Subject: Powered ankle trainer for our rehabilitation clinics

Hello,

We run physiotherapy clinics and day rooms for a regional health service. After a stroke or a long time in plaster, many patients need a stiff ankle moved for half an hour at a time, which ties up a therapist. We are preparing a tender for an electric ankle rehabilitation trainer: the patient's calf rests on it, and it swings one foot up and down. We expect to take 1,500 a year.

It must take a left or a right foot up to 260 mm long, with the heel up to 55 mm behind the ankle joint. We want 40 degrees each way from neutral, a full sweep within 15 seconds, and 8 N m against a stiff ankle while it carries 5 kg of foot and lower leg. A spasm of 30 N m must not damage it. Therapists must be able to limit its push to 5 N m or less.

The calf support should set by hand to flat, about 30 and about 60 degrees, and take 50 N of leg weight without the unit tipping. The patient needs a hand control for manual and automatic movement. It must have a stop that also acts if its cable is damaged, and nothing may restart by itself.

In any position it should stay within 800 mm long, 220 mm wide and 500 mm high, hand control aside, and weigh no more than 7 kg, since staff carry it between rooms.

It will run from our stock 24 V, 36 W medical adapters (5.5 x 2.1 mm plug, centre positive), with no mains in the unit. Rooms are dry; IP20 is enough. We ask for IEC 60601-1, and finger gaps of 25 mm to ISO 13854 around powered parts. Any straps must come off for washing with ordinary hand tools.

Kind regards,
Equipment procurement, regional rehabilitation service

## Design

**What the ankle asks for**

1. **Torque.** The stiff ankle takes 8 N m. The 5 kg of foot and leg sits up to 94 mm from the ankle axis: 5 × 9.81 × 0.094 = 4.6 N m. The moving footplate and its steel, about 1.4 kg at 0.1 m, add 1.4 N m. The drive must give 14 N m at every angle. A 30 N m spasm is a holding case; at the ball of the foot, 130 mm ahead of the ankle, it is 231 N.

**Where the drive can go**

2. **A push rod behind the heel, not a motor at the ankle.** A geared motor on the ankle axis would stand outside one side plate and drive one arm of the foot's yoke, which would then carry the whole torque across. A rod pushes at the middle, and both arms share the load.

3. **The rod lies above the deck, inside the calf support.** Under the deck, the heel pin would sit about 139 mm from the ankle. The stroke would be 2 × 139 × sin 40° = 179 mm, or 18 s at 10 mm/s, over the 15 s allowed. Above the deck a 78 mm crank needs 100 mm, or 10 s.

4. **Bought actuator.** It is 225 mm closed and 325 mm open, runs on 24 V, is rated at 750 N running and 1,500 N at rest, and locks itself. Its arm about the ankle is 78 mm at neutral, 62 mm at full dorsiflexion and 57 mm at full plantarflexion. The need is 14 / 0.057 = 246 N, so the motor driver's current limit caps it at 300 N, which gives 17 N m at the weakest end. The controller backs off at 90% of that current, 0.70 A or about 250 N, which leaves 14 N m there. A spasm asks 30 / 0.057 = 526 N of the 1,500 N it holds.

**A foot that swings through the frame**

5. **Yoke.** One 4 mm S355 sheet is bent into a U, 114 mm wide. It turns on 10 mm stainless axles in acetal bushes. In a spasm the rod and foot loads add to at most about 760 N, or 380 N a side: 380 / (10 × 3.9) = 10 MPa on a bush. Shims on the axles absorb the bending tolerance.

6. **Heel clevis.** Two bent 3 mm S355 cheeks carry the 6 mm heel pin. Their lower corner swings 105 mm from the ankle, only 11 mm above the deck, so the deck has a 120 × 82 mm window there. A padded cup behind the heel keeps the foot off the steel; its face is 58 mm behind the ankle.

7. **Footplate.** Ribbed ABS, 270 mm long and 17 mm deep, screwed to the yoke. Nine lengthwise ribs carry the ball load past the yoke's edge.

**Holding a tilted leg by hand**

8. **A screw carries the tilt, not friction.** At 30 degrees the 50 N acts 140 mm from the tilt axis: 7 N m. Beam and foot, about 4.5 kg centred some 0.09 m out, add 4 N m. Two knobs clamping 1 kN each on rubber give about 2 × 1,000 × 0.5 × 0.012 = 12 N m, which leaves almost no margin over those 11 N m. The knobs therefore serve as pivots and take out play, and an index screw 29 mm from the axis carries the moment. Sized for 20 N m, it sees 690 N, or 27 MPa in shear on its 5.7 mm tip.

9. **Stations.** Three tapped holes in the base give 0, 30 and 60 degrees. A further hole in the cheek also gives 3 and 33. A set screw in an arc slot ends the tilt both ways.

10. **A long floor between short walls.** The base is 4 mm steel. Its walls are 145 mm long; on a floor of that length, about 25 N on the calf support would tip the unit at 30 degrees, and under 4 kg on the footplate at 60. The floor therefore runs on to 234 mm, for 89 × 118 × 4 × 7.85e-6 = 0.33 kg. The rear feet stand at 142 mm, beyond the 140 mm at which the calf load acts. In front, 5 kg on the footplate acts up to 150 mm from the tilt axis. About the front feet, at 80 mm, it turns with 5 × 9.81 × 0.07 = 3.4 N m, and the unit's own weight holds against it with about 6.2 × 9.81 × 0.1 = 6.1 N m. The tilt axis is 109 mm high, and the flat beam lies on 20 mm tail feet. At 95 mm the footplate's toe end would come down to 16 mm above the table, too little for a finger; here it stays 30 mm above.

11. **A light beam.** The ankle cheeks are 3 mm steel. Deck, saddle and lower cover overhang the base, so they are aluminium 5052. The saddle is a 1.2 mm welded box that covers the actuator and carries the calf. Its slot for the rod reaches 90 mm above the deck; at 85 mm the rod would pass 21 mm from the edge, and a finger needs 25.

**Limiting and stopping the push**

12. **Force knob.** It has 11 steps, which set the motor's current limit from 0.364 to 0.78 A, for 40 to 300 N. The lowest is 40 × 0.078 = 3.1 N m at most. The footplate's own weight can add up to 1.4 N m on the way down, 4.5 N m in all; a lowest step of 57 N would make that 5.8 N m. Of the 0.364 A the unloaded motor takes 0.3 A, so backing off at 90% would leave 17 N, or 1.0 N m, too little for the empty footplate: on this step the controller does not back off before the limit. The knob sits on the lower cover, away from the patient's hand.

13. **Stop.** A relay holds itself in through the handset's normally closed stop key. The key, a break in its loop or a pulled plug drops it and shorts the motor. Damage that shorts the loop's two cores together would bypass the key. The loop's 680 ohm resistor therefore sits in the handset, in series with the key, where it drops 0.68 V for each mA; behind a short it drops none, and a comparator on the board then drops the relay. Only the start button on the cover brings it back, and not while the short lasts.

14. **Cables.** The actuator's lead and the handset's cores drop through one 24 mm duct to the board under the deck. The cores have 380 mm of service loop, and 300 mm is used when the saddle is lifted 150 mm. The cover's leads let it hang 80 mm down while it is plugged in.

**Making 1,500 a year**

- Base, cheeks, yoke, brackets, deck and saddle: laser-cut, then bent or rolled. Bores that must line up are reamed after bending or welding.
- Footplate, tray, shin and instep plates, handset shells and pointers: moulded, because ribs, bosses and curved shells repay a tool. Walls are drafted, and openings face along the draw or run out at a rim, so that no slides are needed.
- Axles, pins, bushes, index screw and weld nuts: turned from bar.
- Pads: die-cut foam. Straps: laser-cut fabric, sewn round wire rings.
- Bought: actuator, knobs, switch, socket, start button, potentiometer, coiled cord, the other screws and nuts.

**Assembly and service**

1. Weld deck, saddle, clevises and cheek nuts; ream the clevises' pin holes; coat them all.
2. Press the axles into the yoke and shim them; bolt on the heel clevis, then the footplate.
3. Slide the cheeks over the axles and screw the deck to them from below.
4. Pin and clip the actuator at both ends.
5. Fit tray and board; plug in the actuator.
6. Drop the handset's plug through the duct, plug it in, then lower and screw down the saddle.
7. Screw on the strap anchors with their rings; plug in and fit the lower cover; fit and zero the dials.
8. Set the beam in the base; thread straps and plates.

For service, the cover comes off with four screws. The saddle lifts once its three foot screws and four cheek screws are out.

**Check against the brief**

- Left or right foot of 260 mm, heel 55 mm back: met. The footplate is symmetrical. The toes reach 205 mm ahead of the ankle and the plate 235 mm; the heel pad stands at 58 mm.
- 40 degrees each way: **missed** by 0.4 degrees upward. The pins stand 325.4 mm apart there, and the actuator opens to 325 mm. The crank must be 0.5 mm shorter and the rear pin moved to match.
- Sweep within 15 s: met, 10 s at rated speed.
- Half-hour sessions: not shown. They ask 180 strokes without a rest, and the actuator's data give neither duty cycle nor life. Its maker must confirm both, or another unit be chosen.
- 8 N m with 5 kg: to be tested. At the worst angle the controller backs off at about 14 N m, which is just what is needed, with no margin. The back-off point must be raised; the actuator is rated for 750 N.
- 30 N m spasm: **missed**, by estimate. The actuator has margin, but I estimate about 300 MPa in the heel clevis's neck, against 355 MPa yield. The 6 N m of weight on top makes it 300 × 36 / 30 = 360 MPa, so the neck must be made stronger. A stopped drive holds against a spasm; it does not yield. Whether that is safe for patients is still to be asked of the clinics.
- Push limit of 5 N m: to be tested. On the lowest step the push is 40 × 0.078 + 1.4 = 4.5 N m at most, with the footplate's own weight. Its current limit is only 0.064 A above what the unloaded motor takes, and whether it works that finely has to be tested. 5 N m is reached at 46 N, only 0.01 A higher; if the limit drifts that far, a load cell at the rod must set it. On that step the drive also cannot lift the full 5 kg from full plantarflexion with the beam flat: 40 × 0.057 = 2.3 N m at most, against 6; the buyer must say if it should.
- Three tilt angles, set by hand: to be tested. The index screw locks 0, 30 and 60 degrees, but its plain 9 mm head may slip in the fingers and should get a grip.
- 50 N on the calf support without tipping: met. At 30 degrees the load acts at 140 mm, inside the rear feet at 142 mm; flat, the tail feet carry it. At 60 degrees, 5 kg on the footplate turns the unit with 3.4 N m, against about 6.1 N m from its own weight.
- Manual movement, stop key and no self-restart: provided; to be tested.
- Automatic movement by hand control: **missed**. Only the start button on the cover begins it; the handset needs a key for it.
- Stop on a damaged cable: to be tested. A broken core drops the relay. So does a short between the stop loop's two cores, since the 0.68 V per mA across the handset's resistor then falls to nothing.
- Finger gaps of 25 mm: **missed**. The yoke's arms cross the cheeks' edges with 4 mm between them and pass 8 mm from the base's walls. Just inside the saddle's mouth, the actuator's tube swings to about 21 mm from the deck and 24 mm from the roof. The force limit is the only protection there; the edges of arms and cheeks are drawn square and must be rounded. Fixed guards must cover the arms' whole sweep and keep fingers out of the saddle's mouth, in a shape still to be worked out. The model below doesn't have them, and they hold up its release. The rod clears the edge of its slot by 26 mm. The toe end stays 30 mm above the table, or 28 mm if the foot swings half a degree too far.
- Size: met. about 690 mm long at worst (near 25 degrees, toes down), 181 mm wide over the knobs, 454 mm high at 60 degrees.
- 7 kg: estimated at 6.4 kg as drawn, which leaves 0.6 kg for the guards; to be weighed with them.
- Adapter: met. The motor takes at most 0.78 A × 24 V = 19 W of the 36 W, and the socket fits the plug.
- IP20 and IEC 60601-1: to be tested.
- Washable straps: met. Foot straps pull out by hand; each leg strap needs one anchor screw undone.

design.py (build123d, millimetres) builds the pieces and their assembly, and ends with product, the parts list, where each made piece names the folder of its shop programs. Its other words: bodies: what moves as one, the first standing still; joins: how the copies of a body hold; joints: a tree, each at 0 in the pose drawn; after: joints that move first; holds_by: the pair that keeps a setting, or hand, or load; stops: copies that meet at the end of a range; loops: pins that close a linkage; cables: drawn only; order: each copy with the way it comes from, and how far; show: about six seconds of the product at work; comes_out: pulls right out; along: threaded on before the wire is fixed; in_place: wound, tied or threaded where it sits; yearly: how many are made in a year; spec: the ratings, loads, sizes and flows of such a product; drives: what moves each axis; tools: tool points with their payload. Part 1 of 3:

FILE: design.py
"""Electric ankle rehabilitation trainer: a tilting leg beam, and a footplate swung by a linear actuator in the calf saddle."""
from math import asin, atan2, cos, degrees, hypot, pi, radians, sin, tan

from build123d import *


# ---- Axes. Beam pieces: x along the leg from the tilt axis, z up from the deck. Foot pieces: x up the leg, z to the toes.
TILT_HEIGHT, TILT, TILT_STEP = 109, 33, 30
STEEPEST = 2 * TILT_STEP  # the beam tilts from flat to this
TILT_Z = 40
ANKLE_X, ANKLE_Z = 20, 116
DORSIFLEXION, PLANTARFLEXION = 40, 40
CRANK, CRANK_LEAD = 78, -2  # the heel pin, behind the ankle and a little towards the sole
REAR_X, REAR_Z = 293, 36  # rear pin of the actuator
CLEAR = {3: 3.4, 4: 4.5, 5: 5.5, 7: 7.2, 8: 8.2, 12: 12.2}
CLINCH = {4: (5.4, 7.9), 5: (6.4, 8.7)}  # shank and body of the self-clinching nuts

# ---- Base
BASE_T, BASE_W, BASE_FRONT, BASE_BACK, BASE_HEAD_R = 4, 138, -86, 148, 21
WALL_FRONT, WALL_BACK, FLOOR_RELIEF = -51, 94, 2  # the floor runs on past the walls, a little narrower than between their bends
FOOT_D, FOOT_T = 12, 2
FEET = [(x, y) for x in (BASE_FRONT + FOOT_D / 2, BASE_BACK - FOOT_D / 2) for y in (-52, 52)]  # at the very ends of the base
INDEX_R, INDEX_HEAD_D, INDEX_HEAD_H = 29, 9, 7
INDEX_THREAD, INDEX_PITCH, INDEX_RELIEF_D, INDEX_RELIEF_W = 8, 1, 6.5, 1.6  # the three holes of the base are tapped M8 x 1
INDEX_SHANK, INDEX_D, INDEX_HOLE = 7, 5.7, 6  # the screw's shoulder seats on the cheek; its plain tip bears the load there, and ends flush inside
STOP_SCREW_D, STOP_SCREW_L, STOP_SLOT = 5, 8, 5.6  # a set screw in the far cheek runs in a slot of the base and ends the tilt both ways
WELD_NUT_D, WELD_NUT_H, WELD_NUT_RIM, WELD_NUT_HOLE, WELD_NUT_BARREL = 20, 2, 1, 13, 3.5  # a low cone, which stays out of the plane of the yoke's arm
FRICTION_D, FRICTION_T, WASHER_T = 36, 1, 1.6
KNOB_D, KNOB_LOBES, KNOB_STUD = 35, 9, 12

# ---- Cheeks, deck and rear brackets
PLATE_T, BEAM_W = 3, 128
CHEEK_HEAD_R, CHEEK_HEEL_R, CHEEK_END, CHEEK_TOP, CHEEK_VALLEY = 27, 36, 109, 70, 62
WEB_FROM, WEB_TO, WEB_EDGE = -12, 28, 41  # the cheek's foot
WEB_SCREWS = [(x, y) for x in (-3, 19) for y in (-48.5, 48.5)]
CHEEK_SCREWS = [(96, 17), (96, 52)]
DECK_T, DECK_TO, DECK_R, DECK_DEPTH, SKIN_T = 3, 422, 12, 20, 1.2
DECK_FROM, WINDOW_FROM, WINDOW_TO = -52, -45, 75  # the heel clevis swings over a window, and stays 25 from the deck
FORK_GAP, FORK_FLANGE, FORK_SCREW_Y = 21, 35, 27  # both clevises
STAY_D, STAY_SPIGOT, STAY_SEAT = 8, 3, 1.5  # a welded stay makes one piece of the two halves of each
BRACKET_FROM, BRACKET_TO, BRACKET_RIM, BRACKET_SCREWS, BRACKET_STAY = 231, 303, 13, (240, 294), (REAR_X, 18)
PIN_D, PIN_PLAY, PIN_HEAD_D, PIN_HEAD_H, PIN_GROOVE_D, PIN_GROOVE_W, CLIP_T = 6, 0.05, 9, 2, 5, 0.8, 0.7  # E-clip DIN 6799
PIN_FLOAT = 1  # end room under the clip, for two coated cheeks of rolled sheet

# ---- Saddle and leg straps
SADDLE_W = BEAM_W - 2 * PLATE_T
SADDLE_FROM, SADDLE_TO, SADDLE_H, SADDLE_FALL, SADDLE_R = 83, 308, 94, 3, 20
SADDLE_FOOT = 18
SADDLE_SCREWS = [(SADDLE_TO + 10, y) for y in (-40, 0, 40)]
ROD_SLOT_W, ROD_SLOT_H, ROD_SLOT_R = 84, 90, 16  # it leaves room for a finger round the rod and the heel clevis
GROMMET_HOLE, GROMMET_L = 13, 9  # the cord's plug passes the hole
CALF_PAD = (180, 114, 8)
ANCHOR_X = (136, 240)  # anchors and bridges stand in line, for straight webbing
ANCHOR_Z, ANCHOR_W, ANCHOR_H, ANCHOR_TIP_R, CURL_R = 76, 36, 22, 8, 1.4
WIRE_D, RING_H, RING_R, LEG_RING_W, FOOT_RING_W, RING_LEAN, RING_GAP = 2.5, 17.5, 5, 44, 38, 8, 0.8  # spring wire needs corners this round
STRAP_W, STRAP_T = 30, 1.2
HOOK_T, SEAM_L, SPARE_L = 1.2, 30, 36  # hook tape, the lap of a sewn loop, and the folded end of the instep strap
LOOP_R = (WIRE_D + STRAP_T) / 2
GUARD_T, PAD_T, BRIDGE_R = 2.5, 5, 6
SHIN = dict(length=178, width=96, radius=52, rim=27, corner=14, flare=16, flare_r=22, flange=True, bridge_x=(ANCHOR_X[1] - ANCHOR_X[0]) / 2, bridge_h=9, pad=170, pad_angle=67)
SHIN_X, SHIN_CROWN = sum(ANCHOR_X) / 2, 185

# ---- Tray and electronics bay
TRAY_FROM, TRAY_TO, TRAY_W, TRAY_TOP, TRAY_DEPTH, TRAY_R, WALL = 28, 424, 118, -28, 20, 14, 2.5
TRAY_POSTS = [(x, y) for x in (100, 292) for y in (-45, 45)]
CHIMNEY, CHIMNEY_D = (266, -42), 24  # cable duct into the saddle
COVER_FROM, COVER_TO, COVER_T, COVER_H = 241, 400, 1, 25
COVER_SCREWS = [(COVER_FROM + 11, -30), (COVER_FROM + 11, 45), (COVER_TO - 11, -16), (COVER_TO - 11, 16)]
TAIL_FOOT_D, TAIL_FOOT_T, TAIL_FEET = 20, 20, [(COVER_TO - 11, y) for y in (-40, 40)]  # the flat beam lies on them
START_X, SWITCH_X, SOCKET_X, PANEL_Z = 308, 335, 364, -38.5  # on the far side
START_D, START_L = 12, 16
FORCE_X, FORCE_Z, FORCE_TURN, FORCE_STEPS = 280, -37, 270, 11  # the knob that sets the force limit, beside them
POT_BUSH, POT_LUG, POT_LUG_D, POT_L, FORCE_KNOB_D = 7, 6, 2, 11, 13
FORCE_SCALE, FORCE_TICK_R = (26, 21), 8.5
BOARD_T = 1.6
MAIN_BOARD, MAIN_AT, MAIN_STAND, MAIN_HOLE = (76, 64), (342, -12), 2.5, 3.2
MAIN_HOLES = [(x * (MAIN_BOARD[0] / 2 - 4), y * (MAIN_BOARD[1] / 2 - 4)) for x in (-1, 1) for y in (-1, 1)]

# ---- Foot. Sole pieces: x to the toes, z up from the footplate.
YOKE_T, YOKE_W, ARM_R, ARM_TOP = 4, 114, 24, 84
SOLE_X, PLATE_DEPTH = -78, 17
SOLE_T, RIB_T, STRAP_RIB_T, STRAP_RELIEF, CLEVIS_RELIEF = 3, 1.8, 2.5, 1.5, 3.5
YOKE_FACE = SOLE_X - PLATE_DEPTH
HEEL, TOE, HEEL_W, BALL_W = -35, 235, 98, 116
SOLE_SCREWS = [(x, y) for x in (33, 68) for y in (-31, 31)]
LONG_RIBS, SHORT_RIBS, CROSS_RIBS, STRAP_BRACE = (-21, 0, 21), (-31, -10.5, 10.5, 31), (33, 68, 123, 181, 207), 8
HEEL_SCREWS, HEEL_STAY = (-13, 11), (-46, -78)
HEEL_ROOM, HEEL_R = 58, 30  # the face of the heel pad, behind the ankle axis; an adult's heel reaches 55. The clevis's bent edge is one hollow under the cup
CUP_W, CUP_END, CUP_CORNER, PAD_OVERHANG = 34, -22, 3, 3  # the heel cup is welded across the clevis, and its pad stands over its edges
CUP_TAB_X, CUP_TAB_L, CUP_TAB_PLAY = -33, 8, 0.25  # a tab of each cheek locates it
LIP_END, LIP_Y = -57, 22  # the flange of a heel cheek runs on as a narrow lip, which stiffens the neck under the footplate, and runs out through the bend at 45 degrees
HEEL_NECK_R = 15  # one blend leads from under the footplate into the cup's hollow
FOOT_STRAP_X = (100, 146)  # slots and bridges stand in line, for straight webbing
SLOT_Y, SLOT_W = 44, 4
FOOT_RING_Y, FOOT_RING_Z, SOLE_PAD_T = 52, 12, 6
INSTEP = dict(length=90, width=80, radius=70, rim=58, corner=12, flare=5, flare_r=14, flange=False, bridge_x=(FOOT_STRAP_X[1] - FOOT_STRAP_X[0]) / 2, bridge_h=7.5, pad=88, pad_angle=33)
INSTEP_X, INSTEP_CROWN = sum(FOOT_STRAP_X) / 2, 46

# ---- Ankle pivots and dials
AXLE_D, JOURNAL_L = 10, 8.3
AXLE_HOLE, AXLE_PRESS, COLLAR_D, COLLAR_T = 8, 0.04, 14, 0.8  # the spigot is pressed into the yoke up to the collar, which the bush keeps in
BUSH_D, BUSH_FLANGE_D, BUSH_FLANGE_T = 14, 20, 0.8
SHIM_D, SHIM_T = 16, 2  # DIN 988. Each arm of the yoke may be bent 2 in or out: rings of 0 to 4 on its collar leave 0.4 of float to the bush
STEM_D, STEM_L, STEM_HOLE, STEM_DEPTH = 2.4, 9.7, 2.5, 8.5  # the pointer's stem slides into the axle, and is glued once the pointer is zeroed on a feeler of 0.9
DIAL_D, DIAL_H, DIAL_FLOOR, DIAL_SCREW_R = 55, 10, 2.5, 14
FACE_D, FACE_Z, FACE_T, LENS_D, LENS_T = 46, 3.8, 1, 48, 1.5
TICKS, TICK_STEP, TICK_R = 15, 10, 20
POINTER_Z, POINTER_L, POINTER_HUB, POINTER_H = 5.7, 20, 9, 1.8

# ---- Linear actuator, 225 closed and 325 open: z along the rod from the rear pin, x to the motor
LUG_W, LUG_R, EYE_D = 20, 9, 6.1
HOUSING_FROM, HOUSING_TO, HOUSING_H, MOTOR_X, MOTOR_D, MOTOR_L = 16, 56, 40, 35, 36, 68
TUBE_D, ROD_D, ROD_TIP, NECK_L = 32, 20, 8, 35  # the closed rod stands out so far that the clevis stays 25 from the tube
LEAD_D, LEAD_Z, LEAD_BOOT = 4.5, 28, 4

# ---- Handset and cord
HANDSET, HANDSET_R, HANDSET_EDGE, SHELL_T = (77, 30, 15), 14, 3, 2
HANDSET_AT, HANDSET_PITCH, HANDSET_ROLL = (488, 64), 9, 12
PANEL_SIZE, PANEL_T = (67, 22), 0.5
HANDSET_SCREWS, HANDSET_HOLE = (-15, 29.5), 2.4
ROCKER_X, ROCKER_SIZE, STOP_X, STOP_D = 20, (9, 13), 4.5, 6
LAMPS, LAMP_D = [(STOP_X + x, 0) for x in (-7.5, 7.5)], 2.8  # flush with the panel, so that the stop key stands alone
PIPE_D, PIPE_L = 2, 5.5  # the lamps' light pipes
KEY_PROUD, STOP_PROUD = 1.2, 2
KEY_BOARD, KEY_BOARD_X, CORD_PADS_X, CORD_PADS_PITCH = (62, 22), 2, -23, 3.6
CORD_D, CORE_D, CORD_Z, COIL_R, COIL_PITCH, COIL_TURNS, COIL_FROM, RELIEF_L, RELIEF_NECK = 3.2, 0.7, 64, 9, 8.5, 9, 320, 17, 5
GROMMET_Z = CORD_Z - COIL_R


def crank_pin(flexion):
    """The heel pin in the beam, with the foot dorsiflexed by that angle."""
    s, c = sin(radians(flexion)), cos(radians(flexion))
    return ANKLE_X - CRANK * s + CRANK_LEAD * c, ANKLE_Z - CRANK * c - CRANK_LEAD * s


PIN_X, PIN_Z = crank_pin(DORSIFLEXION)
OPEN = hypot(REAR_X - PIN_X, REAR_Z - PIN_Z)
CLOSED = hypot(REAR_X - crank_pin(-PLANTARFLEXION)[0], REAR_Z - crank_pin(-PLANTARFLEXION)[1])
STROKE = OPEN - CLOSED


def polar(r, angle, centre=(0, 0)):
    return centre[0] + r * cos(radians(angle)), centre[1] + r * sin(radians(angle))


def saddle_top(x):
    return SADDLE_H - (x - SADDLE_FROM) * tan(radians(SADDLE_FALL))


def runs(turns):
    """The straights of a line that is led round circles (x, y, r; r > 0 turns left, 0 is a corner): the heading of each."""
    return [degrees(atan2(b[1] - a[1], b[0] - a[0]) - asin((b[2] - a[2]) / hypot(b[0] - a[0], b[1] - a[1]))) for a, b in zip(turns, turns[1:])]


def swept(r, before, after):
    return (after - before) % 360 if r > 0 else -((before - after) % 360)


def led(turns, aside=0.0, closed=False):
    """The edges of that line, or of one that runs beside it."""
    headings = runs(turns + turns[:1] if closed else turns)
    touch = lambda turn, heading: Vector(*polar(turn[2] - aside, heading - 90, turn))
    edges = []
    for k, heading in enumerate(headings):
        turn = turns[k]
        if turn[2] and (k or closed):
            middle = headings[k - 1] + swept(turn[2], headings[k - 1], heading) / 2
            edges.append(Edge.make_three_point_arc(touch(turn, headings[k - 1]), touch(turn, middle), touch(turn, heading)))
        edges.append(Edge.make_line(touch(turn, heading), touch(turns[(k + 1) % len(turns)], heading)))
    return edges


def outline(turns):
    """A face inside straights and arcs."""
    return Face(Wire(led(turns, closed=True)))


def band(turns, thickness):
    """The section of a strip of even thickness."""
    left, right = led(turns, thickness / 2), led(turns, -thickness / 2)
    return Face(Wire([*left, Edge.make_line(left[-1] @ 1, right[-1] @ 1), *right, Edge.make_line(right[0] @ 0, left[0] @ 0)]))


def rounded(corners):
    """A polygon whose corners (x, y, r) are rounded."""
    face = Face(Wire.make_polygon([c[:2] for c in corners]))
    for x, y, r in corners:
        if r:
            face = face.fillet_2d(r, [face.vertices().sort_by_distance((x, y, 0))[0]])
    return face if face.normal_at().Z > 0 else -face


def slab(x0, x1, height, r):
    return rounded([(x0, -height / 2, r), (x1, -height / 2, r), (x1, height / 2, r), (x0, height / 2, r)])


def turned(points):
    """The half section (diameter, z) of a round piece, for revolve."""
    return Face(Wire.make_polygon([(d / 2, 0, z) for d, z in points]))


def drill(plane, places, d, depth=None):
    """Round holes square to a plane: through all, or that deep along its normal."""
    discs = [plane * Pos(*place) * Face(Wire.make_circle(d / 2)) for place in places]
    extrude(discs, depth or 500, both=not depth, mode=Mode.SUBTRACT)


UP = (Align.CENTER, Align.CENTER, Align.MIN)
DOWN = (Align.CENTER, Align.CENTER, Align.MAX)


# ================================================================ Base
STATIONS = [polar(INDEX_R, 270 - k * TILT_STEP, (0, TILT_HEIGHT - FOOT_T)) for k in range(3)]
INDEX_L = INDEX_SHANK + PLATE_T


def make_base():
    top = TILT_HEIGHT - FOOT_T
    side = outline([(WALL_FRONT, 0, 0), (WALL_BACK, 0, 0), (WALL_BACK - 32, 25, 32), (0, top, BASE_HEAD_R), (WALL_FRONT + 92, top - 65, 92)])
    inside = BASE_W / 2 - 2 * BASE_T
    channel = band([(-BASE_W / 2 + BASE_T / 2, 130, 0), (-inside, 2 * BASE_T, 1.5 * BASE_T), (inside, 2 * BASE_T, 1.5 * BASE_T), (BASE_W / 2 - BASE_T / 2, 130, 0)], BASE_T)
    with BuildPart() as base:
        extrude(Plane.YZ * channel, 100, both=True)
        extrude(Plane.XZ * side, BASE_W, both=True, mode=Mode.INTERSECT)
        extrude(slab(BASE_FRONT, BASE_BACK, 2 * (inside - FLOOR_RELIEF), FOOT_D / 2), BASE_T, dir=(0, 0, 1))
        drill(Plane.XZ, [(0, top)], CLEAR[8])
        drill(Plane.XZ, STATIONS, INDEX_THREAD, BASE_W)
        reach = TILT_STEP - degrees((STOP_SLOT - STOP_SCREW_D - 0.1) / 2 / INDEX_R)
        with BuildSketch(Plane.XZ):
            SlotArc(Edge.make_three_point_arc(*(polar(INDEX_R, 270 - TILT_STEP + k * reach, (0, top)) for k in (-1, 0, 1))), STOP_SLOT)
        extrude(amount=-BASE_W, mode=Mode.SUBTRACT)
    return base.part


def make_friction_washer():
    with BuildPart() as washer:
        Cylinder(FRICTION_D / 2, FRICTION_T, align=UP)
        Hole(WELD_NUT_HOLE / 2 + 0.2)
    return washer.part


def make_index_screw():
    with BuildPart() as screw:
        revolve(turned([(0, -INDEX_L), (INDEX_D - 1, -INDEX_L), (INDEX_D, 0.5 - INDEX_L), (INDEX_D, -INDEX_SHANK), (INDEX_THREAD - 1.2, -INDEX_SHANK), (INDEX_THREAD, 0.6 - INDEX_SHANK),
                        (INDEX_THREAD, -INDEX_RELIEF_W), (INDEX_RELIEF_D, -INDEX_RELIEF_W), (INDEX_RELIEF_D, 0), (INDEX_HEAD_D, 0),
                        (INDEX_HEAD_D, INDEX_HEAD_H - 0.6), (INDEX_HEAD_D - 1.2, INDEX_HEAD_H), (0, INDEX_HEAD_H)]), Axis.Z)
    return screw.part


def make_weld_nut():
    barrel, end = WELD_NUT_HOLE - 0.2, -WELD_NUT_BARREL
    with BuildPart() as nut:
        revolve(turned([(8, end), (barrel - 0.6, end), (barrel, end + 0.3), (barrel, 0), (WELD_NUT_D, 0), (WELD_NUT_D, WELD_NUT_RIM), (barrel, WELD_NUT_H), (8, WELD_NUT_H)]), Axis.Z)
    return nut.part


def make_star_knob():
    step = 360 / KNOB_LOBES
    star = outline([t for k in range(KNOB_LOBES) for t in ((*polar(KNOB_D / 2 - 2.4, k * step), 2.4), (*polar(KNOB_D / 2, (k + 0.5) * step), -3.3))])
    with BuildPart() as knob:
        Cylinder(8, 8, align=UP)
        extrude(Plane.XY.offset(8) * star, 7, dir=(0, 0, 1))
        with BuildSketch(Plane.XZ):
            with BuildLine():
                Polyline((0, 20), (0, 15), (9, 15), (9, 16.5))
                RadiusArc((9, 16.5), (0, 20), -13.4)
            make_face()
        revolve(axis=Axis.Z)
        Cylinder(4, KNOB_STUD, align=DOWN)
    return knob.part


# ================================================================ Beam
INDEX_HOLES = [polar(INDEX_R, 270 - angle, (0, TILT_Z)) for angle in (TILT, STEEPEST)]  # the second gives the stations of 0, 30 and 60 degrees
DIAL_SCREWS = [(-DIAL_SCREW_R, 0), (DIAL_SCREW_R, 0)]


def ankle_cheek():
    bend, half = 2 * PLATE_T, BEAM_W / 2
    side = outline([(WEB_FROM, bend, 0), (WEB_TO, bend, 0), (WEB_TO, bend + 2, 0), (WEB_TO + PLATE_T, bend + 2, 0), (WEB_TO + PLATE_T, 0, 0), (CHEEK_END, 0, 0),
                    (CHEEK_END - 16, CHEEK_TOP - 16, 16), (CHEEK_VALLEY + 11, CHEEK_TOP + 15, -15), (ANKLE_X, ANKLE_Z, CHEEK_HEAD_R), (0, TILT_Z + 0.3, CHEEK_HEEL_R)])
    web = band([(WEB_EDGE, PLATE_T / 2, 0), (half - bend, bend, 1.5 * PLATE_T), (half - PLATE_T / 2, bend + 1, 0)], PLATE_T)
    with BuildPart() as cheek:
        extrude(Plane.YZ.offset(WEB_FROM) * web, WEB_TO - WEB_FROM, dir=(1, 0, 0))
        extrude(Plane.XZ.offset(PLATE_T - half) * side, PLATE_T, dir=(0, 1, 0))
        drill(Plane.XY, WEB_SCREWS, CLINCH[5][0])
        drill(Plane.XZ, [(ANKLE_X, ANKLE_Z)], BUSH_D)
        drill(Plane.XZ, [(ANKLE_X + x, ANKLE_Z + z) for x, z in DIAL_SCREWS], 3)
        drill(Plane.XZ, [(0, TILT_Z)], WELD_NUT_HOLE)
        drill(Plane.XZ, CHEEK_SCREWS, CLEAR[4])
    return cheek.part


def make_far_ankle_cheek():
    with BuildPart() as cheek:
        add(ankle_cheek())
        drill(Plane.XZ, INDEX_HOLES[1:], STOP_SCREW_D)
    return cheek.part


def make_near_ankle_cheek():
    with BuildPart() as cheek:
        add(ankle_cheek())
        mirror(about=Plane.XZ, mode=Mode.REPLACE)
        drill(Plane.XZ, INDEX_HOLES, INDEX_HOLE)
    return cheek.part


BRACKET_HOLES = [(x, y) for x in BRACKET_SCREWS for y in (-FORK_SCREW_Y, FORK_SCREW_Y)]


def make_deck_plate():
    with BuildPart() as deck:
        with BuildSketch():
            with Locations(((DECK_FROM + DECK_TO) / 2, 0)):
                RectangleRounded(DECK_TO - DECK_FROM, BEAM_W, DECK_R)
            with Locations(((WINDOW_FROM + WINDOW_TO) / 2, 0)):
                RectangleRounded(WINDOW_TO - WINDOW_FROM, 2 * WEB_EDGE, 8, mode=Mode.SUBTRACT)
        extrude(amount=-DECK_T)
        drill(Plane.XY, WEB_SCREWS, CLEAR[5])
        drill(Plane.XY, BRACKET_HOLES, CLINCH[5][0])
        drill(Plane.XY, SADDLE_SCREWS + TRAY_POSTS, CLINCH[4][0])
        drill(Plane.XY, [CHIMNEY], CHIMNEY_D + 0.5)
    return deck.part


def make_deck_rim():
    r, y, front = DECK_R - SKIN_T / 2, BEAM_W / 2 - DECK_R, DECK_FROM + SKIN_T / 2
    loop = band([(front, -0.2, 0), (DECK_FROM + DECK_R, -y, r), (DECK_TO - DECK_R, -y, r), (DECK_TO - DECK_R, y, r), (DECK_FROM + DECK_R, y, r), (front, 0.2, 0)], SKIN_T)
    with BuildPart() as rim:
        extrude(Plane.XY.offset(-DECK_T) * loop, DECK_DEPTH - DECK_T, dir=(0, 0, -1))
    return rim.part


def fork_angle():
    """The bent foot of a clevis cheek."""
    inner = FORK_GAP / 2
    return band([(inner + PLATE_T / 2, 2 * PLATE_T + 1, 0), (inner + 2 * PLATE_T, 2 * PLATE_T, 1.5 * PLATE_T), (FORK_FLANGE, PLATE_T / 2, 0)], PLATE_T)


def make_far_rear_bracket():
    bend = 2 * PLATE_T
    side = outline([(BRACKET_FROM, bend, 0), (BRACKET_TO, bend, 0), (BRACKET_TO, BRACKET_RIM, 0), (REAR_X, REAR_Z, LUG_R), (REAR_X - HOUSING_FROM, BRACKET_RIM + 4, -4), (BRACKET_FROM, BRACKET_RIM, 0)])
    with BuildPart() as bracket:
        extrude(Plane.YZ.offset(BRACKET_FROM) * fork_angle(), BRACKET_TO - BRACKET_FROM, dir=(1, 0, 0))
        extrude(Plane.XZ.offset(-FORK_GAP / 2) * side, PLATE_T, dir=(0, 1, 0))
        drill(Plane.XY, [(x, FORK_SCREW_Y) for x in BRACKET_SCREWS], CLEAR[5])
        drill(Plane.XY, [(CHIMNEY[0], -CHIMNEY[1])], CHIMNEY_D + 2)  # the near one passes the cable duct
        drill(Plane.XZ, [(REAR_X, REAR_Z)], PIN_D)
        drill(Plane.XZ.offset(-FORK_GAP / 2 - STAY_SEAT), [BRACKET_STAY], STAY_SPIGOT + 0.2, STAY_SEAT)
    return bracket.part


def make_near_rear_bracket():
    with BuildPart() as bracket:
        add(make_far_rear_bracket())
        mirror(about=Plane.XZ, mode=Mode.REPLACE)
    return bracket.part


# ================================================================ Saddle
SADDLE_CORNERS = [(x, saddle_top(x) - SADDLE_R / cos(radians(SADDLE_FALL))) for x in (SADDLE_FROM + SADDLE_R, SADDLE_TO - SADDLE_R)]
SIDE_NUTS = CHEEK_SCREWS + [(x, ANCHOR_Z) for x in ANCHOR_X]


def make_saddle_wrap():
    r, width, end = SKIN_T / 2 - SADDLE_R, SADDLE_W - 2 * SKIN_T, SADDLE_TO + SADDLE_FOOT
    lean = asin((ROD_SLOT_H - SADDLE_CORNERS[0][1]) / SADDLE_R)  # the slot ends square to the shoulder
    section = band([(SADDLE_FROM + SKIN_T / 2, 0, 0), *((*c, r) for c in SADDLE_CORNERS), (SADDLE_TO + SKIN_T, 2 * SKIN_T, 1.5 * SKIN_T), (end, SKIN_T / 2, 0)], SKIN_T)
    with BuildPart() as wrap:
        extrude(Plane.XZ * section, width / 2, both=True)
        fillet(wrap.edges().filter_by(Axis.Z).group_by(Axis.X)[-1], 8)
        with BuildSketch(Plane((SADDLE_CORNERS[0][0] - SADDLE_R * cos(lean), 0, ROD_SLOT_H), x_dir=(0, 1, 0), z_dir=(cos(lean), 0, -sin(lean)))):
            RectangleRounded(ROD_SLOT_W, 2 * ROD_SLOT_H, ROD_SLOT_R, align=(Align.CENTER, Align.MAX))
        extrude(amount=ROD_SLOT_H, both=True, mode=Mode.SUBTRACT)
        drill(Plane.XY, SADDLE_SCREWS, CLEAR[4])
        drill(Plane.YZ.offset(SADDLE_TO - 5), [(0, GROMMET_Z)], GROMMET_HOLE, 10)
    return wrap.part


def make_saddle_side():
    with BuildPart() as side:
        extrude(outline([(SADDLE_FROM, 0, 0), (SADDLE_TO, 0, 0), *((*c, SADDLE_R) for c in SADDLE_CORNERS[::-1])]), SKIN_T, dir=(0, 0, 1))
        drill(Plane.XY, SIDE_NUTS, CLINCH[4][0])
    return side.part


def make_calf_pad():
    with BuildPart() as pad:
        with BuildSketch():
            RectangleRounded(*CALF_PAD[:2], 14)
        extrude(amount=CALF_PAD[2])
    return pad.part


def make_strap_anchor(curl=270):
    """Its curl is closed over the ring; until then it is a hook of 180 degrees."""
    r, shoulder = CURL_R + SKIN_T / 2, ANCHOR_H - 4
    centre = (ANCHOR_H, SKIN_T + CURL_R)
    leg = radians(270 - curl) * r + 0.3
    section = band([(shoulder, SKIN_T / 2, 0), (*centre, r), (*polar(leg, curl, polar(r, curl - 90, centre)), 0)], SKIN_T)
    with BuildPart() as anchor:
        extrude(outline([(0, 0, ANCHOR_TIP_R), (shoulder - 1, -ANCHOR_W / 2, 0), (shoulder, -ANCHOR_W / 2, 0), (shoulder, ANCHOR_W / 2, 0), (shoulder - 1, ANCHOR_W / 2, 0)]), SKIN_T, dir=(0, 0, 1))
        extrude(Plane.XZ * section, ANCHOR_W / 2, both=True)
        drill(Plane.XY, [(0, 0)], CLEAR[4])
    return anchor.part


def ring(width):
    x = width / 2 - RING_R
    path = Wire(led([(RING_GAP / 2, 0, 0), (x, RING_R, RING_R), (x, RING_H - RING_R, RING_R), (-x, RING_H - RING_R, RING_R), (-x, RING_R, RING_R), (-RING_GAP / 2, 0, 0)]))
    with BuildPart() as wire:
        with BuildSketch(Plane.YZ.offset(RING_GAP / 2)):
            Circle(WIRE_D / 2)
        sweep(path=path)
    return wire.part


def make_leg_ring():
    return ring(LEG_RING_W)


def make_foot_ring():
    return ring(FOOT_RING_W)


# ================================================================ Shin and instep plates: arched about x
def guard_section(size, depth=0.0):
    """The wall of such a plate, or all that lies so deep under its face."""
    x, r, flare = size["length"] / 2 - size["flare"], size["radius"], size["flare_r"]
    lip = [(side * x, r + flare) for side in (-1, 1)]
    tips = [polar(3, 90 - side * 20, polar(flare + GUARD_T / 2, 270 + side * 70, c)) for side, c in zip((-1, 1), lip)]
    turns = [(*tips[0], 0), *((*c, flare + GUARD_T / 2) for c in lip), (*tips[1], 0)]
    if not depth:
        return band(turns, GUARD_T)
    skin = led(turns, GUARD_T / 2 - depth)
    a, b = skin[0] @ 0, skin[-1] @ 1
    return Face(Wire([*skin, *Wire.make_polygon([b, (b.X, 0), (a.X, 0), a], close=False).edges()]))


BRIDGE_W, BRIDGE_T, BRIDGE_SPAN = 10, 3.5, STRAP_W + 2


def guard(size):
    r, top = size["radius"], size["radius"] + size["bridge_h"]
    with BuildPart() as plate:
        revolve(guard_section(size), Axis.X, 180)
        if size["flange"]:
            add(guard_flange(size))
        with BuildSketch(Plane.XY.offset(size["rim"])):
            RectangleRounded(size["length"], size["width"], size["corner"])
        extrude(amount=60, taper=1, mode=Mode.INTERSECT)
        for x in (-size["bridge_x"], size["bridge_x"]):
            with BuildSketch(Plane.XY.offset(r - 1.5)):
                with Locations((x, 0)):
                    Rectangle(BRIDGE_SPAN + 2 * GUARD_T, BRIDGE_W)
            bridge = extrude(amount=top - r + 1.5, taper=1, mode=Mode.PRIVATE)
            add(bridge.fillet(2, bridge.edges().group_by(Axis.Z)[-1]))
            add(bridge_window(size, x), mode=Mode.SUBTRACT)
    return plate.part


def guard_flange(size):
    """The flat rim along both long edges."""
    with BuildPart(mode=Mode.PRIVATE) as flange:
        extrude(Pos(0, 0, size["rim"]) * Face.make_rect(size["length"], size["width"] + 2), GUARD_T, both=True)
        revolve(guard_section(size, GUARD_T / 2), Axis.X, 180, mode=Mode.SUBTRACT)
    return flange.part


def bridge_window(size, x):
    with BuildPart(mode=Mode.PRIVATE) as window:
        extrude(Pos(x, 0, size["radius"] - 5) * Face.make_rect(BRIDGE_SPAN + 0.3, BRIDGE_W + 3), size["bridge_h"] - BRIDGE_T + 5, taper=1)
    return window.part


PAD_CORNER = 10


def guard_pad(size):
    r, angle = size["radius"] - GUARD_T, size["pad_angle"]
    with BuildPart() as pad:
        with BuildSketch(Plane.XY.rotated((90 - angle, 0, 0))):
            with Locations((0, r - PAD_T / 2)):
                Rectangle(size["pad"], PAD_T)
        revolve(axis=Axis.X, revolution_arc=2 * angle)
        fillet([e for e in pad.edges().filter_by(GeomType.LINE) if e.length < PAD_T + 1], PAD_CORNER)
    return pad.part


def make_shin_plate():
    return guard(SHIN)


def make_shin_pad():
    return guard_pad(SHIN)


def make_instep_plate():
    return guard(INSTEP)


def make_instep_pad():
    return guard_pad(INSTEP)


# ================================================================ Straps: straight and loop-faced, sewn round one ring, led under the bridge and back through the other ring, or on the foot through the same one; hook tape on the tail closes them
CURL_Y, CURL_Z = SADDLE_W / 2 + SKIN_T + CURL_R, ANCHOR_Z + ANCHOR_H
SEWN_LAP, HOOKED_LAP = STRAP_T + 0.1, STRAP_T + HOOK_T + 0.1  # from the middle of one layer to that of the next


def over_bridge(size):
    return 0, size["radius"] + size["bridge_h"] - BRIDGE_R + 0.9, BRIDGE_R + HOOK_T + STRAP_T / 2


def leg_strap_turns():
    y, z = polar(RING_H, 90 + RING_LEAN, (CURL_Y, CURL_Z - SHIN_CROWN + SHIN["radius"]))
    first = SHIN["radius"] + STRAP_T / 2
    edge_y, edge_z, edge_r = SHIN["width"] / 2 - GUARD_T, SHIN["rim"], hypot(GUARD_T, GUARD_T) + STRAP_T / 2  # over the plate's flange
    second, rise = first + HOOKED_LAP, runs([(-y, z, -LOOP_R), (-edge_y, edge_z, -edge_r)])[0]
    seam = polar(SEAM_L, rise, polar(LOOP_R - SEWN_LAP, rise + 90, (-y, z)))
    return [(*seam, 0), (-y, z, -LOOP_R), (-edge_y, edge_z, -edge_r), (0, 0, -first), (edge_y, edge_z, -edge_r), (y, z, LOOP_R), (edge_y, edge_z, edge_r + HOOKED_LAP),
            (0, 0, second), over_bridge(SHIN), (0, 0, second), (*polar(1, 214, polar(second, 124)), 0)]


def foot_strap_turns(spare=0):
    """The tail runs down the far side; what is left over for a high instep is folded back there."""
    sole, first = INSTEP["radius"] - INSTEP_CROWN, INSTEP["radius"] + STRAP_T / 2
    low, high, under = (FOOT_RING_Y, sole + FOOT_RING_Z), (FOOT_RING_Y, sole + FOOT_RING_Z + RING_H), sole - PLATE_DEPTH + STRAP_RELIEF + LOOP_R - STRAP_T / 2
    down, edge, tail = SLOT_Y - STRAP_T / 2, polar(first - 13.8, 124), -SLOT_Y - HOOKED_LAP - 2
    end = [(tail - LOOP_R, sole + 6, -LOOP_R), (tail - 2 * LOOP_R, sole + 6 + spare, 0)] if spare else [(tail, sole + 8, 0)]
    return [(down + SEWN_LAP, sole + FOOT_RING_Z - SEAM_L + 4, 0), (down + 7, sole, SEWN_LAP - 7), (*low, LOOP_R), (down + 7, sole, 7), (down - LOOP_R, under, -LOOP_R), (LOOP_R - down, under, -LOOP_R),
            (*edge, -14), (0, 0, -first), (*high, LOOP_R), over_bridge(INSTEP), (0, 0, first + HOOKED_LAP), (*edge, 14 + HOOKED_LAP), *end]


def hook_tape_turns(turns, straight):
    """The tape lies under the strap's tail, from that one of its straights to the end."""
    aside = (STRAP_T + HOOK_T) / 2
    edges = led(turns, aside)
    start, end = edges[2 * straight] @ 0.7, edges[-1] @ 1
    return [(start.X, start.Y, 0), *((x, y, r - aside) for x, y, r in turns[straight + 1:-1]), (end.X, end.Y, 0)]


def strap(turns, thickness):
    with BuildPart() as webbing:
        extrude(Plane.YZ * band(turns, thickness), STRAP_W / 2, both=True)
    return webbing.part


LEG_STRAP, INSTEP_STRAP, TOE_STRAP = leg_strap_turns(), foot_strap_turns(SPARE_L), foot_strap_turns()
LEG_TAPE, INSTEP_TAPE, TOE_TAPE = hook_tape_turns(LEG_STRAP, 5), hook_tape_turns(INSTEP_STRAP, 9), hook_tape_turns(TOE_STRAP, 8)


def make_leg_strap():
    return strap(LEG_STRAP, STRAP_T)


def make_instep_strap():
    return strap(INSTEP_STRAP, STRAP_T)


def make_toe_strap():
    return strap(TOE_STRAP, STRAP_T)


def make_leg_hook_tape():
    return strap(LEG_TAPE, HOOK_T)


def make_instep_hook_tape():
    return strap(INSTEP_TAPE, HOOK_T)


def make_toe_hook_tape():
    return strap(TOE_TAPE, HOOK_T)


# ================================================================ Tray and electronics bay
TRAY_RIM = TRAY_TOP - TRAY_DEPTH
TRAY_CEILING = TRAY_TOP - WALL
COVER_W = TRAY_W + 4 * COVER_T
PILOT = 2.3  # for thread-forming screws of 2.9
POST_D = 15
BAY_NOTCH = (FORCE_X - 10, SOCKET_X + 11)
NOTCH_RIB_H, NOTCH_RIB_LAP = 10, 20


def tray_plan(inset=0.0):
    with BuildSketch(Plane.XY.offset(TRAY_RIM), mode=Mode.PRIVATE) as plan:
        with Locations(((TRAY_FROM + TRAY_TO) / 2, 0)):
            RectangleRounded(TRAY_TO - TRAY_FROM - 2 * inset, TRAY_W - 2 * inset, TRAY_R - inset)
    return plan.sketch


def notch(x, y, z, size, height):
    """An opening that runs out at the rim of a moulding."""
    with BuildPart(mode=Mode.PRIVATE) as opening:
        extrude(Pos(x, y, z) * Face.make_rect(*size), height, taper=3)
    return opening.part


def bay_notch():
    return notch(sum(BAY_NOTCH) / 2, TRAY_W / 2, TRAY_RIM, (BAY_NOTCH[1] - BAY_NOTCH[0], 10), TRAY_DEPTH - WALL)


BOARD_BOSSES = [(MAIN_AT[0] + x, MAIN_AT[1] + y) for x, y in MAIN_HOLES]


def make_tray():
    post_h = -DECK_T - TRAY_TOP
    with BuildPart() as tray:
        extrude(tray_plan(), TRAY_DEPTH, taper=1)
        fillet(tray.edges().group_by(Axis.Z)[-1], 1)
        extrude(tray_plan(WALL), TRAY_DEPTH - WALL, taper=1, mode=Mode.SUBTRACT)
        fillet(tray.faces().filter_by(Axis.Z).sort_by(Axis.Z)[1].edges(), 1)
        for x in (160, COVER_FROM + 2, COVER_TO - 2):  # ribs; two close the bay
            with BuildSketch(Plane.XY.offset(TRAY_CEILING)):
                with Locations((x, 0)):
                    Rectangle(RIB_T, TRAY_W - WALL)
            extrude(amount=WALL - TRAY_DEPTH, taper=0.7)
        with BuildSketch(Plane.XY.offset(TRAY_TOP)):  # a rib on top of the tray bridges the notch in the far wall
            with Locations((sum(BAY_NOTCH) / 2, TRAY_POSTS[-1][1])):
                Rectangle(BAY_NOTCH[1] - BAY_NOTCH[0] + 2 * NOTCH_RIB_LAP, RIB_T)
        extrude(amount=NOTCH_RIB_H, taper=0.7)
        with Locations(*((x, y, TRAY_TOP) for x, y in TRAY_POSTS)):
            Cone(POST_D / 2, POST_D / 2 - 0.5, post_h, align=UP)
        with Locations(*((x, y, TRAY_CEILING) for x, y in TRAY_POSTS)):
            Cone(POST_D / 2 - 2, POST_D / 2 - 2.5, post_h, align=UP, mode=Mode.SUBTRACT)
        drill(Plane.XY, TRAY_POSTS, CLEAR[4])
        with Locations((*CHIMNEY, TRAY_TOP)):
            Cone(CHIMNEY_D / 2 + 0.5, CHIMNEY_D / 2 - 0.1, 2 - TRAY_TOP, align=UP)
        with Locations((*CHIMNEY, TRAY_CEILING)):
            Cone(CHIMNEY_D / 2 - 1.5, CHIMNEY_D / 2 - 2.1, 2 - TRAY_CEILING, align=UP, mode=Mode.SUBTRACT)
        with Locations(*((x, y, TRAY_CEILING) for x, y in COVER_SCREWS)):
            Cone(3.1, 3.4, TRAY_DEPTH - WALL, align=DOWN)
        with Locations(*((x, y, TRAY_RIM) for x, y in COVER_SCREWS)):
            Cone(PILOT / 2 + 0.07, PILOT / 2 - 0.1, TRAY_DEPTH - WALL, align=UP, mode=Mode.SUBTRACT)
        with Locations(*((x, y, TRAY_CEILING) for x, y in BOARD_BOSSES)):
            Cone(3.1, 3.2, MAIN_STAND, align=DOWN)
        with Locations(*((x, y, TRAY_TOP) for x, y in BOARD_BOSSES)):  # the bosses run on into the gap under the deck
            Cone(3.2, 3.1, 5.5, align=UP)
        drill(Plane.XY.offset(TRAY_CEILING - MAIN_STAND), BOARD_BOSSES, PILOT, 8.5)
        add(bay_notch(), mode=Mode.SUBTRACT)
    return tray.part


ROCKER_CUT = (19.2, 12.9)  # panel cut-out of a KCD1 rocker switch
FORCE_TICKS = [270 - FORCE_TURN / 2 + k * FORCE_TURN / (FORCE_STEPS - 1) for k in range(FORCE_STEPS)]


def make_bay_cover():
    y, top, z = COVER_W / 2, TRAY_RIM - COVER_T + COVER_H, TRAY_RIM + COVER_T
    section = band([(COVER_T / 2 - y, top, 0), (2 * COVER_T - y, z, 1.5 * COVER_T), (y - 2 * COVER_T, z, 1.5 * COVER_T), (y - COVER_T / 2, top, 0)], COVER_T)
    far = Plane.XZ.offset(-y)
    with BuildPart() as cover:
        extrude(Plane.YZ.offset(COVER_FROM) * section, COVER_TO - COVER_FROM, dir=(1, 0, 0))
        fillet(cover.edges().filter_by(Axis.Y).group_by(Axis.Z)[-1], 2)
        drill(Plane.XY, COVER_SCREWS, CLEAR[3])
        drill(far, [(FORCE_X, FORCE_Z)], CLEAR[POT_BUSH], 5)
        drill(far, [(FORCE_X, FORCE_Z - POT_LUG)], POT_LUG_D + 0.3, 5)
        drill(far, [(START_X, PANEL_Z)], CLEAR[START_D], 5)
        drill(far, [(SOCKET_X, PANEL_Z)], CLEAR[8], 5)
        with BuildSketch(far):
            with Locations((SWITCH_X, PANEL_Z)):
                Rectangle(*ROCKER_CUT)
        extrude(amount=5, mode=Mode.SUBTRACT)
    return cover.part


def make_force_scale():
    """A tick for each detent of the knob. The potentiometer's nut clamps it, and its lug keeps it from turning."""
    with BuildPart() as plate:
        with BuildSketch():
            with Locations((0, -1)):
                RectangleRounded(*FORCE_SCALE, 3)
        extrude(amount=COVER_T)
        drill(Plane.XY, [(0, 0)], CLEAR[POT_BUSH])
        drill(Plane.XY, [(0, POT_LUG)], POT_LUG_D + 0.3)
        with BuildSketch(Plane.XY.offset(COVER_T)):
            with PolarLocations(FORCE_TICK_R, FORCE_STEPS, FORCE_TICKS[0], FORCE_TURN, endpoint=True):
                Rectangle(TICK_L, TICK_W)
        extrude(amount=-0.3, mode=Mode.SUBTRACT)
    return plate.part


def make_main_board():
    with BuildPart() as board:
        with BuildSketch():
            RectangleRounded(*MAIN_BOARD, 2)
        extrude(amount=BOARD_T)
        drill(Plane.XY, MAIN_HOLES, MAIN_HOLE)
    return board.part


# ================================================================ Foot
HEEL_HOLES = [(y, z) for z in HEEL_SCREWS for y in (-FORK_SCREW_Y, FORK_SCREW_Y)]
CUP_CENTRE, CUP_R = (SOLE_X + SOLE_PAD_T + HEEL_R, HEEL_R - HEEL_ROOM), HEEL_R + SOLE_PAD_T


def make_yoke():
    back, half = YOKE_FACE - YOKE_T, YOKE_W / 2
    side = outline([(back, -ARM_R, 0), (0, 0, ARM_R), (-36, ARM_R + 2, 0), (SOLE_X - 1, ARM_TOP - 7, 7), (back, ARM_TOP, 0)])
    x, y = back + 2 * YOKE_T, half - 2 * YOKE_T
    channel = band([(40, half - YOKE_T / 2, 0), (x, y, 1.5 * YOKE_T), (x, -y, 1.5 * YOKE_T), (40, YOKE_T / 2 - half, 0)], YOKE_T)
    with BuildPart() as yoke:
        extrude(channel, 100, both=True)
        extrude(Plane.XZ * side, YOKE_W, both=True, mode=Mode.INTERSECT)
        drill(Plane.XZ, [(0, 0)], AXLE_HOLE)
        drill(Plane.YZ, HEEL_HOLES, CLEAR[5])
        drill(Plane.YZ, [(y, z) for z, y in SOLE_SCREWS], CLEAR[4])
    return yoke.part


def make_far_heel_cheek():
    start, end, bend, finger = HEEL_SCREWS[0] - 9, HEEL_SCREWS[1] + 9, YOKE_FACE + 2 * PLATE_T, SOLE_X - SOLE_T - 0.5
    seat = CUP_CENTRE[1] - CUP_R - SKIN_T
    flange, run_out = FORK_GAP / 2 + 2 * PLATE_T, 6.5  # where the bend meets the flange, and its length in the flat blank
    side = outline([(bend, end, 0), (bend, LIP_END, 0), (-52, -84, 6), (-17, -88, 8), (CRANK_LEAD, -CRANK, 9.5), (-8, seat - 7, 7),
                    (*CUP_CENTRE, -CUP_R - SKIN_T), (finger + HEEL_NECK_R, HEEL + 1, -HEEL_NECK_R), (finger, end, 0)])  # the back edge leaves the bend in one straight
    beside_lip = rounded([(FORK_FLANGE, start, 0), (LIP_Y, start - 6, 4), (LIP_Y, LIP_END + run_out + LIP_Y - flange, 0), (flange, LIP_END + run_out, 0), (flange, LIP_END, 0), (FORK_FLANGE, LIP_END, 0)])
    through_bend = Pos(bend, flange, LIP_END) * Rot(0, 0, -90) * Edge.make_helix(4 * run_out, run_out, 1.5 * PLATE_T, lefthand=True)
    with BuildPart() as cheek:
        extrude(Plane((YOKE_FACE, 0, LIP_END), x_dir=(0, 1, 0), z_dir=(0, 0, -1)) * fork_angle(), end - LIP_END, dir=(0, 0, 1))
        sweep(Plane.YZ.offset(bend) * Pos((FORK_GAP + PLATE_T) / 2, LIP_END - 4) * Face.make_rect(PLATE_T + 1, 8), through_bend, is_frenet=True, mode=Mode.SUBTRACT)
        extrude(Plane.YZ.offset(YOKE_FACE) * beside_lip, PLATE_T, dir=(1, 0, 0), mode=Mode.SUBTRACT)
        extrude(Plane.XZ.offset(-FORK_GAP / 2) * side, PLATE_T, dir=(0, 1, 0))
        with Locations((CUP_TAB_X, (FORK_GAP + PLATE_T) / 2, seat)):
            Box(CUP_TAB_L, PLATE_T, SKIN_T - 0.2, align=UP)
        drill(Plane.YZ, [(FORK_SCREW_Y, z) for z in HEEL_SCREWS], CLEAR[5])
        drill(Plane.XZ, [(CRANK_LEAD, -CRANK)], PIN_D)
        drill(Plane.XZ.offset(-FORK_GAP / 2 - STAY_SEAT), [HEEL_STAY], STAY_SPIGOT + 0.2, STAY_SEAT)
    return cheek.part


def make_near_heel_cheek():
    with BuildPart() as cheek:
        add(make_far_heel_cheek())
        mirror(about=Plane.XZ, mode=Mode.REPLACE)
    return cheek.part


def heel_layer(r, thickness, overhang=0):
    """A sheet that takes up the sole behind the footplate, and curves round the heel at that inner radius."""
    middle, start = r + thickness / 2, 180 + degrees(asin((CUP_CENTRE[1] - HEEL + 2) / CUP_R))
    section = band([(*polar(1, start - 90, polar(middle, start, CUP_CENTRE)), 0), (*CUP_CENTRE, middle), (CUP_END + overhang, CUP_CENTRE[1] - middle, 0)], thickness)
    with BuildPart(mode=Mode.PRIVATE) as layer:
        extrude(Plane.XZ * section, CUP_W / 2 + overhang, both=True)
        fillet(layer.edges().filter_by(Axis.Z).group_by(Axis.X)[-1], CUP_CORNER + overhang)
    return layer.part


def make_heel_cup():
    with BuildPart() as cup:
        add(heel_layer(CUP_R, SKIN_T))
        with BuildSketch(Plane.XY.offset(CUP_CENTRE[1] - CUP_R)):
            with Locations(*((CUP_TAB_X, side * (FORK_GAP + PLATE_T) / 2) for side in (-1, 1))):
                Rectangle(CUP_TAB_L + CUP_TAB_PLAY, PLATE_T + CUP_TAB_PLAY)
        extrude(amount=-SKIN_T, mode=Mode.SUBTRACT)
    return cup.part


def make_heel_pad():
    return heel_layer(HEEL_R, SOLE_PAD_T, PAD_OVERHANG)


def make_clevis_stay():
    gap, end = FORK_GAP / 2, FORK_GAP / 2 + STAY_SEAT - 0.2
    half = [(STAY_D, gap), (STAY_SPIGOT, gap), (STAY_SPIGOT, end - 0.4), (STAY_SPIGOT - 0.8, end), (0, end)]
    with BuildPart() as stay:
        revolve(turned([(d, -z) for d, z in half[::-1]] + half), Axis.Z)
    return stay.part


PIN_GRIP = FORK_GAP + 2 * PLATE_T + PIN_FLOAT
PIN_L = PIN_GRIP + 3


def make_clevis_pin():
    d, groove = PIN_D - PIN_PLAY, -PIN_GRIP - PIN_GROOVE_W
    with BuildPart() as pin:
        revolve(turned([(0, -PIN_L), (d - 1, -PIN_L), (d, 0.5 - PIN_L), (d, groove), (PIN_GROOVE_D, groove), (PIN_GROOVE_D, -PIN_GRIP), (d, -PIN_GRIP), (d, 0),
                        (PIN_HEAD_D, 0), (PIN_HEAD_D, PIN_HEAD_H - 0.4), (PIN_HEAD_D - 0.8, PIN_HEAD_H), (0, PIN_HEAD_H)]), Axis.Z)
    return pin.part

def sole_plan(inset=0.0):
    heel, ball = HEEL_W / 2, BALL_W / 2
    half = [(HEEL + 30, 30 - heel, 30), (ARM_TOP + 1, -heel - 12, -12), (ARM_TOP + 29, 25 - ball, 25), (TOE - 45, 45 - ball, 45)]
    return outline([(x, y, r - inset) for x, y, r in half + [(x, -y, r) for x, y, r in half[::-1]]])


STRAP_SLOTS = [(x, y) for x in FOOT_STRAP_X for y in (-SLOT_Y, SLOT_Y)]
SOLE_PILOT = 3.3  # for thread-forming screws of 4.2


def heel_notch():
    """The heel clevis passes here."""
    return notch(HEEL, 0, -PLATE_DEPTH, (12, 2 * LIP_Y + 4), PLATE_DEPTH - SOLE_T)


def make_footplate():
    rim, rib_h, strap_y = Plane.XY.offset(-PLATE_DEPTH), PLATE_DEPTH - SOLE_T, SLOT_Y - (SLOT_W + STRAP_RIB_T) / 2
    whole, short = ((HEEL + TOE) / 2, TOE - HEEL), ((CROSS_RIBS[0] + CROSS_RIBS[-2]) / 2, CROSS_RIBS[-2] - CROSS_RIBS[0])
    grid = [*((x, y, length, RIB_T) for (x, length), ys in ((whole, LONG_RIBS), (short, SHORT_RIBS)) for y in ys), *((x, 0, RIB_T, BALL_W) for x in CROSS_RIBS),
            # The straps turn round two thick ribs, which are braced against each other
            *((short[0], side * strap_y, short[1], STRAP_RIB_T) for side in (-1, 1)), *((x + side * STRAP_BRACE, 0, RIB_T, 2 * strap_y) for x in FOOT_STRAP_X for side in (-1, 1))]
    with BuildPart() as ribs:  # they stand on the yoke
        extrude([Pos(x, y, -SOLE_T) * Face.make_rect(*size) for x, y, *size in grid], -rib_h, taper=0.6)
        extrude(rim * sole_plan(SOLE_T / 2), PLATE_DEPTH, dir=(0, 0, 1), mode=Mode.INTERSECT)
        with Locations((HEEL, 0, -PLATE_DEPTH)):
            Box(2 * (HEEL_SCREWS[1] + 11 - HEEL), 2 * FORK_FLANGE, CLEVIS_RELIEF, align=UP, mode=Mode.SUBTRACT)
        with Locations(*((x, 0, -PLATE_DEPTH) for x in FOOT_STRAP_X)):
            Box(STRAP_W + 1, BALL_W, STRAP_RELIEF, align=UP, mode=Mode.SUBTRACT)
    with BuildPart() as plate:
        extrude(rim * sole_plan(), PLATE_DEPTH, taper=1)
        fillet(plate.edges().group_by(Axis.Z)[-1], 1)
        extrude(rim * sole_plan(SOLE_T), rib_h, taper=1, mode=Mode.SUBTRACT)
        fillet(plate.faces().filter_by(Axis.Z).sort_by(Axis.Z)[1].edges(), 1)
        add(ribs.part)
        with Locations(*((x, y, -SOLE_T) for x, y in SOLE_SCREWS)):
            Cone(4.6, 4.9, rib_h, align=DOWN)
        with Locations(*((x, y, -PLATE_DEPTH) for x, y in SOLE_SCREWS)):
            Cone(SOLE_PILOT / 2 + 0.05, SOLE_PILOT / 2 - 0.08, rib_h, align=UP, mode=Mode.SUBTRACT)
        add(heel_notch(), mode=Mode.SUBTRACT)
        with BuildSketch():
            with Locations(*STRAP_SLOTS):
                RectangleRounded(STRAP_W + 2, SLOT_W, 1)
        extrude(amount=-SOLE_T - 1, mode=Mode.SUBTRACT)
    return plate.part


def make_sole_pad():
    with BuildPart() as pad:
        with BuildSketch():
            add(sole_plan(5))
            with Locations((TOE - 16 - 150, 0)):
                RectangleRounded(300, BALL_W, 45, mode=Mode.INTERSECT)
            with Locations((HEEL + 0.5, 0)):  # it covers the footplate's edge and meets the heel pad
                RectangleRounded(20, CUP_W + 2 * PAD_OVERHANG, 1, align=(Align.MIN, Align.CENTER))
            with Locations(*((x, y * (SLOT_Y + 7) / SLOT_Y) for x, y in STRAP_SLOTS)):
                RectangleRounded(STRAP_W + 2, 20, 2, mode=Mode.SUBTRACT)
        extrude(amount=SOLE_PAD_T)
    return pad.part


# ================================================================ Ankle pivots and dials: z outward
def make_pivot_bush():
    bore = AXLE_D + 0.15  # it closes by the press fit
    with BuildPart() as bush:
        revolve(turned([(bore, -BUSH_FLANGE_T), (BUSH_FLANGE_D, -BUSH_FLANGE_T), (BUSH_FLANGE_D, 0), (BUSH_D + 0.06, 0), (BUSH_D + 0.06, PLATE_T - 0.2),
                        (BUSH_D - 0.3, PLATE_T + 0.1), (bore, PLATE_T + 0.1)]), Axis.Z)
    return bush.part


def make_axle():
    d, spigot, end, floor = AXLE_D - 0.03, AXLE_HOLE + AXLE_PRESS, -YOKE_T, JOURNAL_L - STEM_DEPTH
    with BuildPart() as axle:
        revolve(turned([(0, end), (spigot - 0.6, end), (spigot, end + 0.3), (spigot, 0), (COLLAR_D, 0), (COLLAR_D, COLLAR_T), (d, COLLAR_T), (d, JOURNAL_L - 0.4), (d - 0.8, JOURNAL_L),
                        (STEM_HOLE, JOURNAL_L), (STEM_HOLE, floor), (0, floor - STEM_HOLE / 2 * tan(radians(20)))]), Axis.Z)
    return axle.part


DIAL_BORE, DIAL_STEP, DIAL_SINK, LENS_Z = 17, 4, 6.8, DIAL_H - LENS_T


def make_dial_case():
    with BuildPart() as case:
        revolve(turned([(DIAL_BORE, 0), (DIAL_D, 0), (DIAL_D, DIAL_STEP), (DIAL_D - 3, DIAL_STEP), (DIAL_D - 3, DIAL_H), (LENS_D + 0.2, DIAL_H), (LENS_D + 0.2, LENS_Z), (FACE_D + 0.2, LENS_Z),
                        (FACE_D + 0.2, FACE_Z), (FACE_D - 6, FACE_Z), (FACE_D - 6, DIAL_FLOOR), (DIAL_BORE, DIAL_FLOOR)]), Axis.Z)
        fillet(case.edges().filter_by(GeomType.CIRCLE).group_by(Axis.Z)[-1].sort_by(SortBy.RADIUS)[-1], 1.5)
        with Locations(*((x, y, DIAL_FLOOR) for x, y in DIAL_SCREWS)):
            CounterSinkHole(CLEAR[3] / 2, DIAL_SINK / 2, counter_sink_angle=90)
    return case.part


TICK_ANGLES = [(k - TICKS // 2) * TICK_STEP for k in range(TICKS)]
TICK_L, TICK_W, FACE_HOLE = 2, 0.3, 4.5


def make_dial_face():
    with BuildPart() as face:
        Cylinder(FACE_D / 2, FACE_T, align=UP)
        Hole(FACE_HOLE / 2)
        with BuildSketch(Plane.XY.offset(FACE_T)):
            with PolarLocations(TICK_R, TICKS, TICK_ANGLES[0], TICKS * TICK_STEP):
                Rectangle(TICK_L, TICK_W)
        extrude(amount=-0.3, mode=Mode.SUBTRACT)
    return face.part


def make_dial_lens():
    with BuildPart() as lens:
        Cylinder(LENS_D / 2, LENS_T, align=UP)
    return lens.part


def make_pointer():
    half = [(3, -1.8), (11.5, -1.4), (14, -2.3), (16, -1), (POINTER_L, -0.5)]
    with BuildPart() as pointer:
        with BuildSketch():
            Polygon(*half, *((x, -y) for x, y in half[::-1]), align=None)
        extrude(amount=1.2)
        Cone(POINTER_HUB / 2, POINTER_HUB / 2 - 0.2, POINTER_H, align=UP)
        fillet(pointer.edges().group_by(Axis.Z)[-1], 0.5)
        Cylinder(STEM_D / 2, STEM_L, align=DOWN)
        chamfer(pointer.edges().group_by(Axis.Z)[0], 0.3)
    return pointer.part


# ================================================================ Handset: x along it, z out of the panel
CORD_END = -HANDSET[0] / 2
LIP_H, LIP_T = 1.2, 0.9


def handset_plan(inset=0.0):
    return slab(inset - HANDSET[0] / 2, HANDSET[0] / 2 - inset, HANDSET[1] - 2 * inset, HANDSET_R - inset)


def panel_plan(grow=0.0):
    return slab(-PANEL_SIZE[0] / 2 - grow, PANEL_SIZE[0] / 2 + grow, PANEL_SIZE[1] + 2 * grow, PANEL_SIZE[1] / 2 - 1 + grow)


def key_plans(grow=0.0):
    rocker = slab(ROCKER_X - ROCKER_SIZE[0] / 2 - grow, ROCKER_X + ROCKER_SIZE[0] / 2 + grow, ROCKER_SIZE[1] + 2 * grow, 1 + grow)
    return [rocker, Pos(STOP_X, 0) * Face(Wire.make_circle(STOP_D / 2 + grow))]
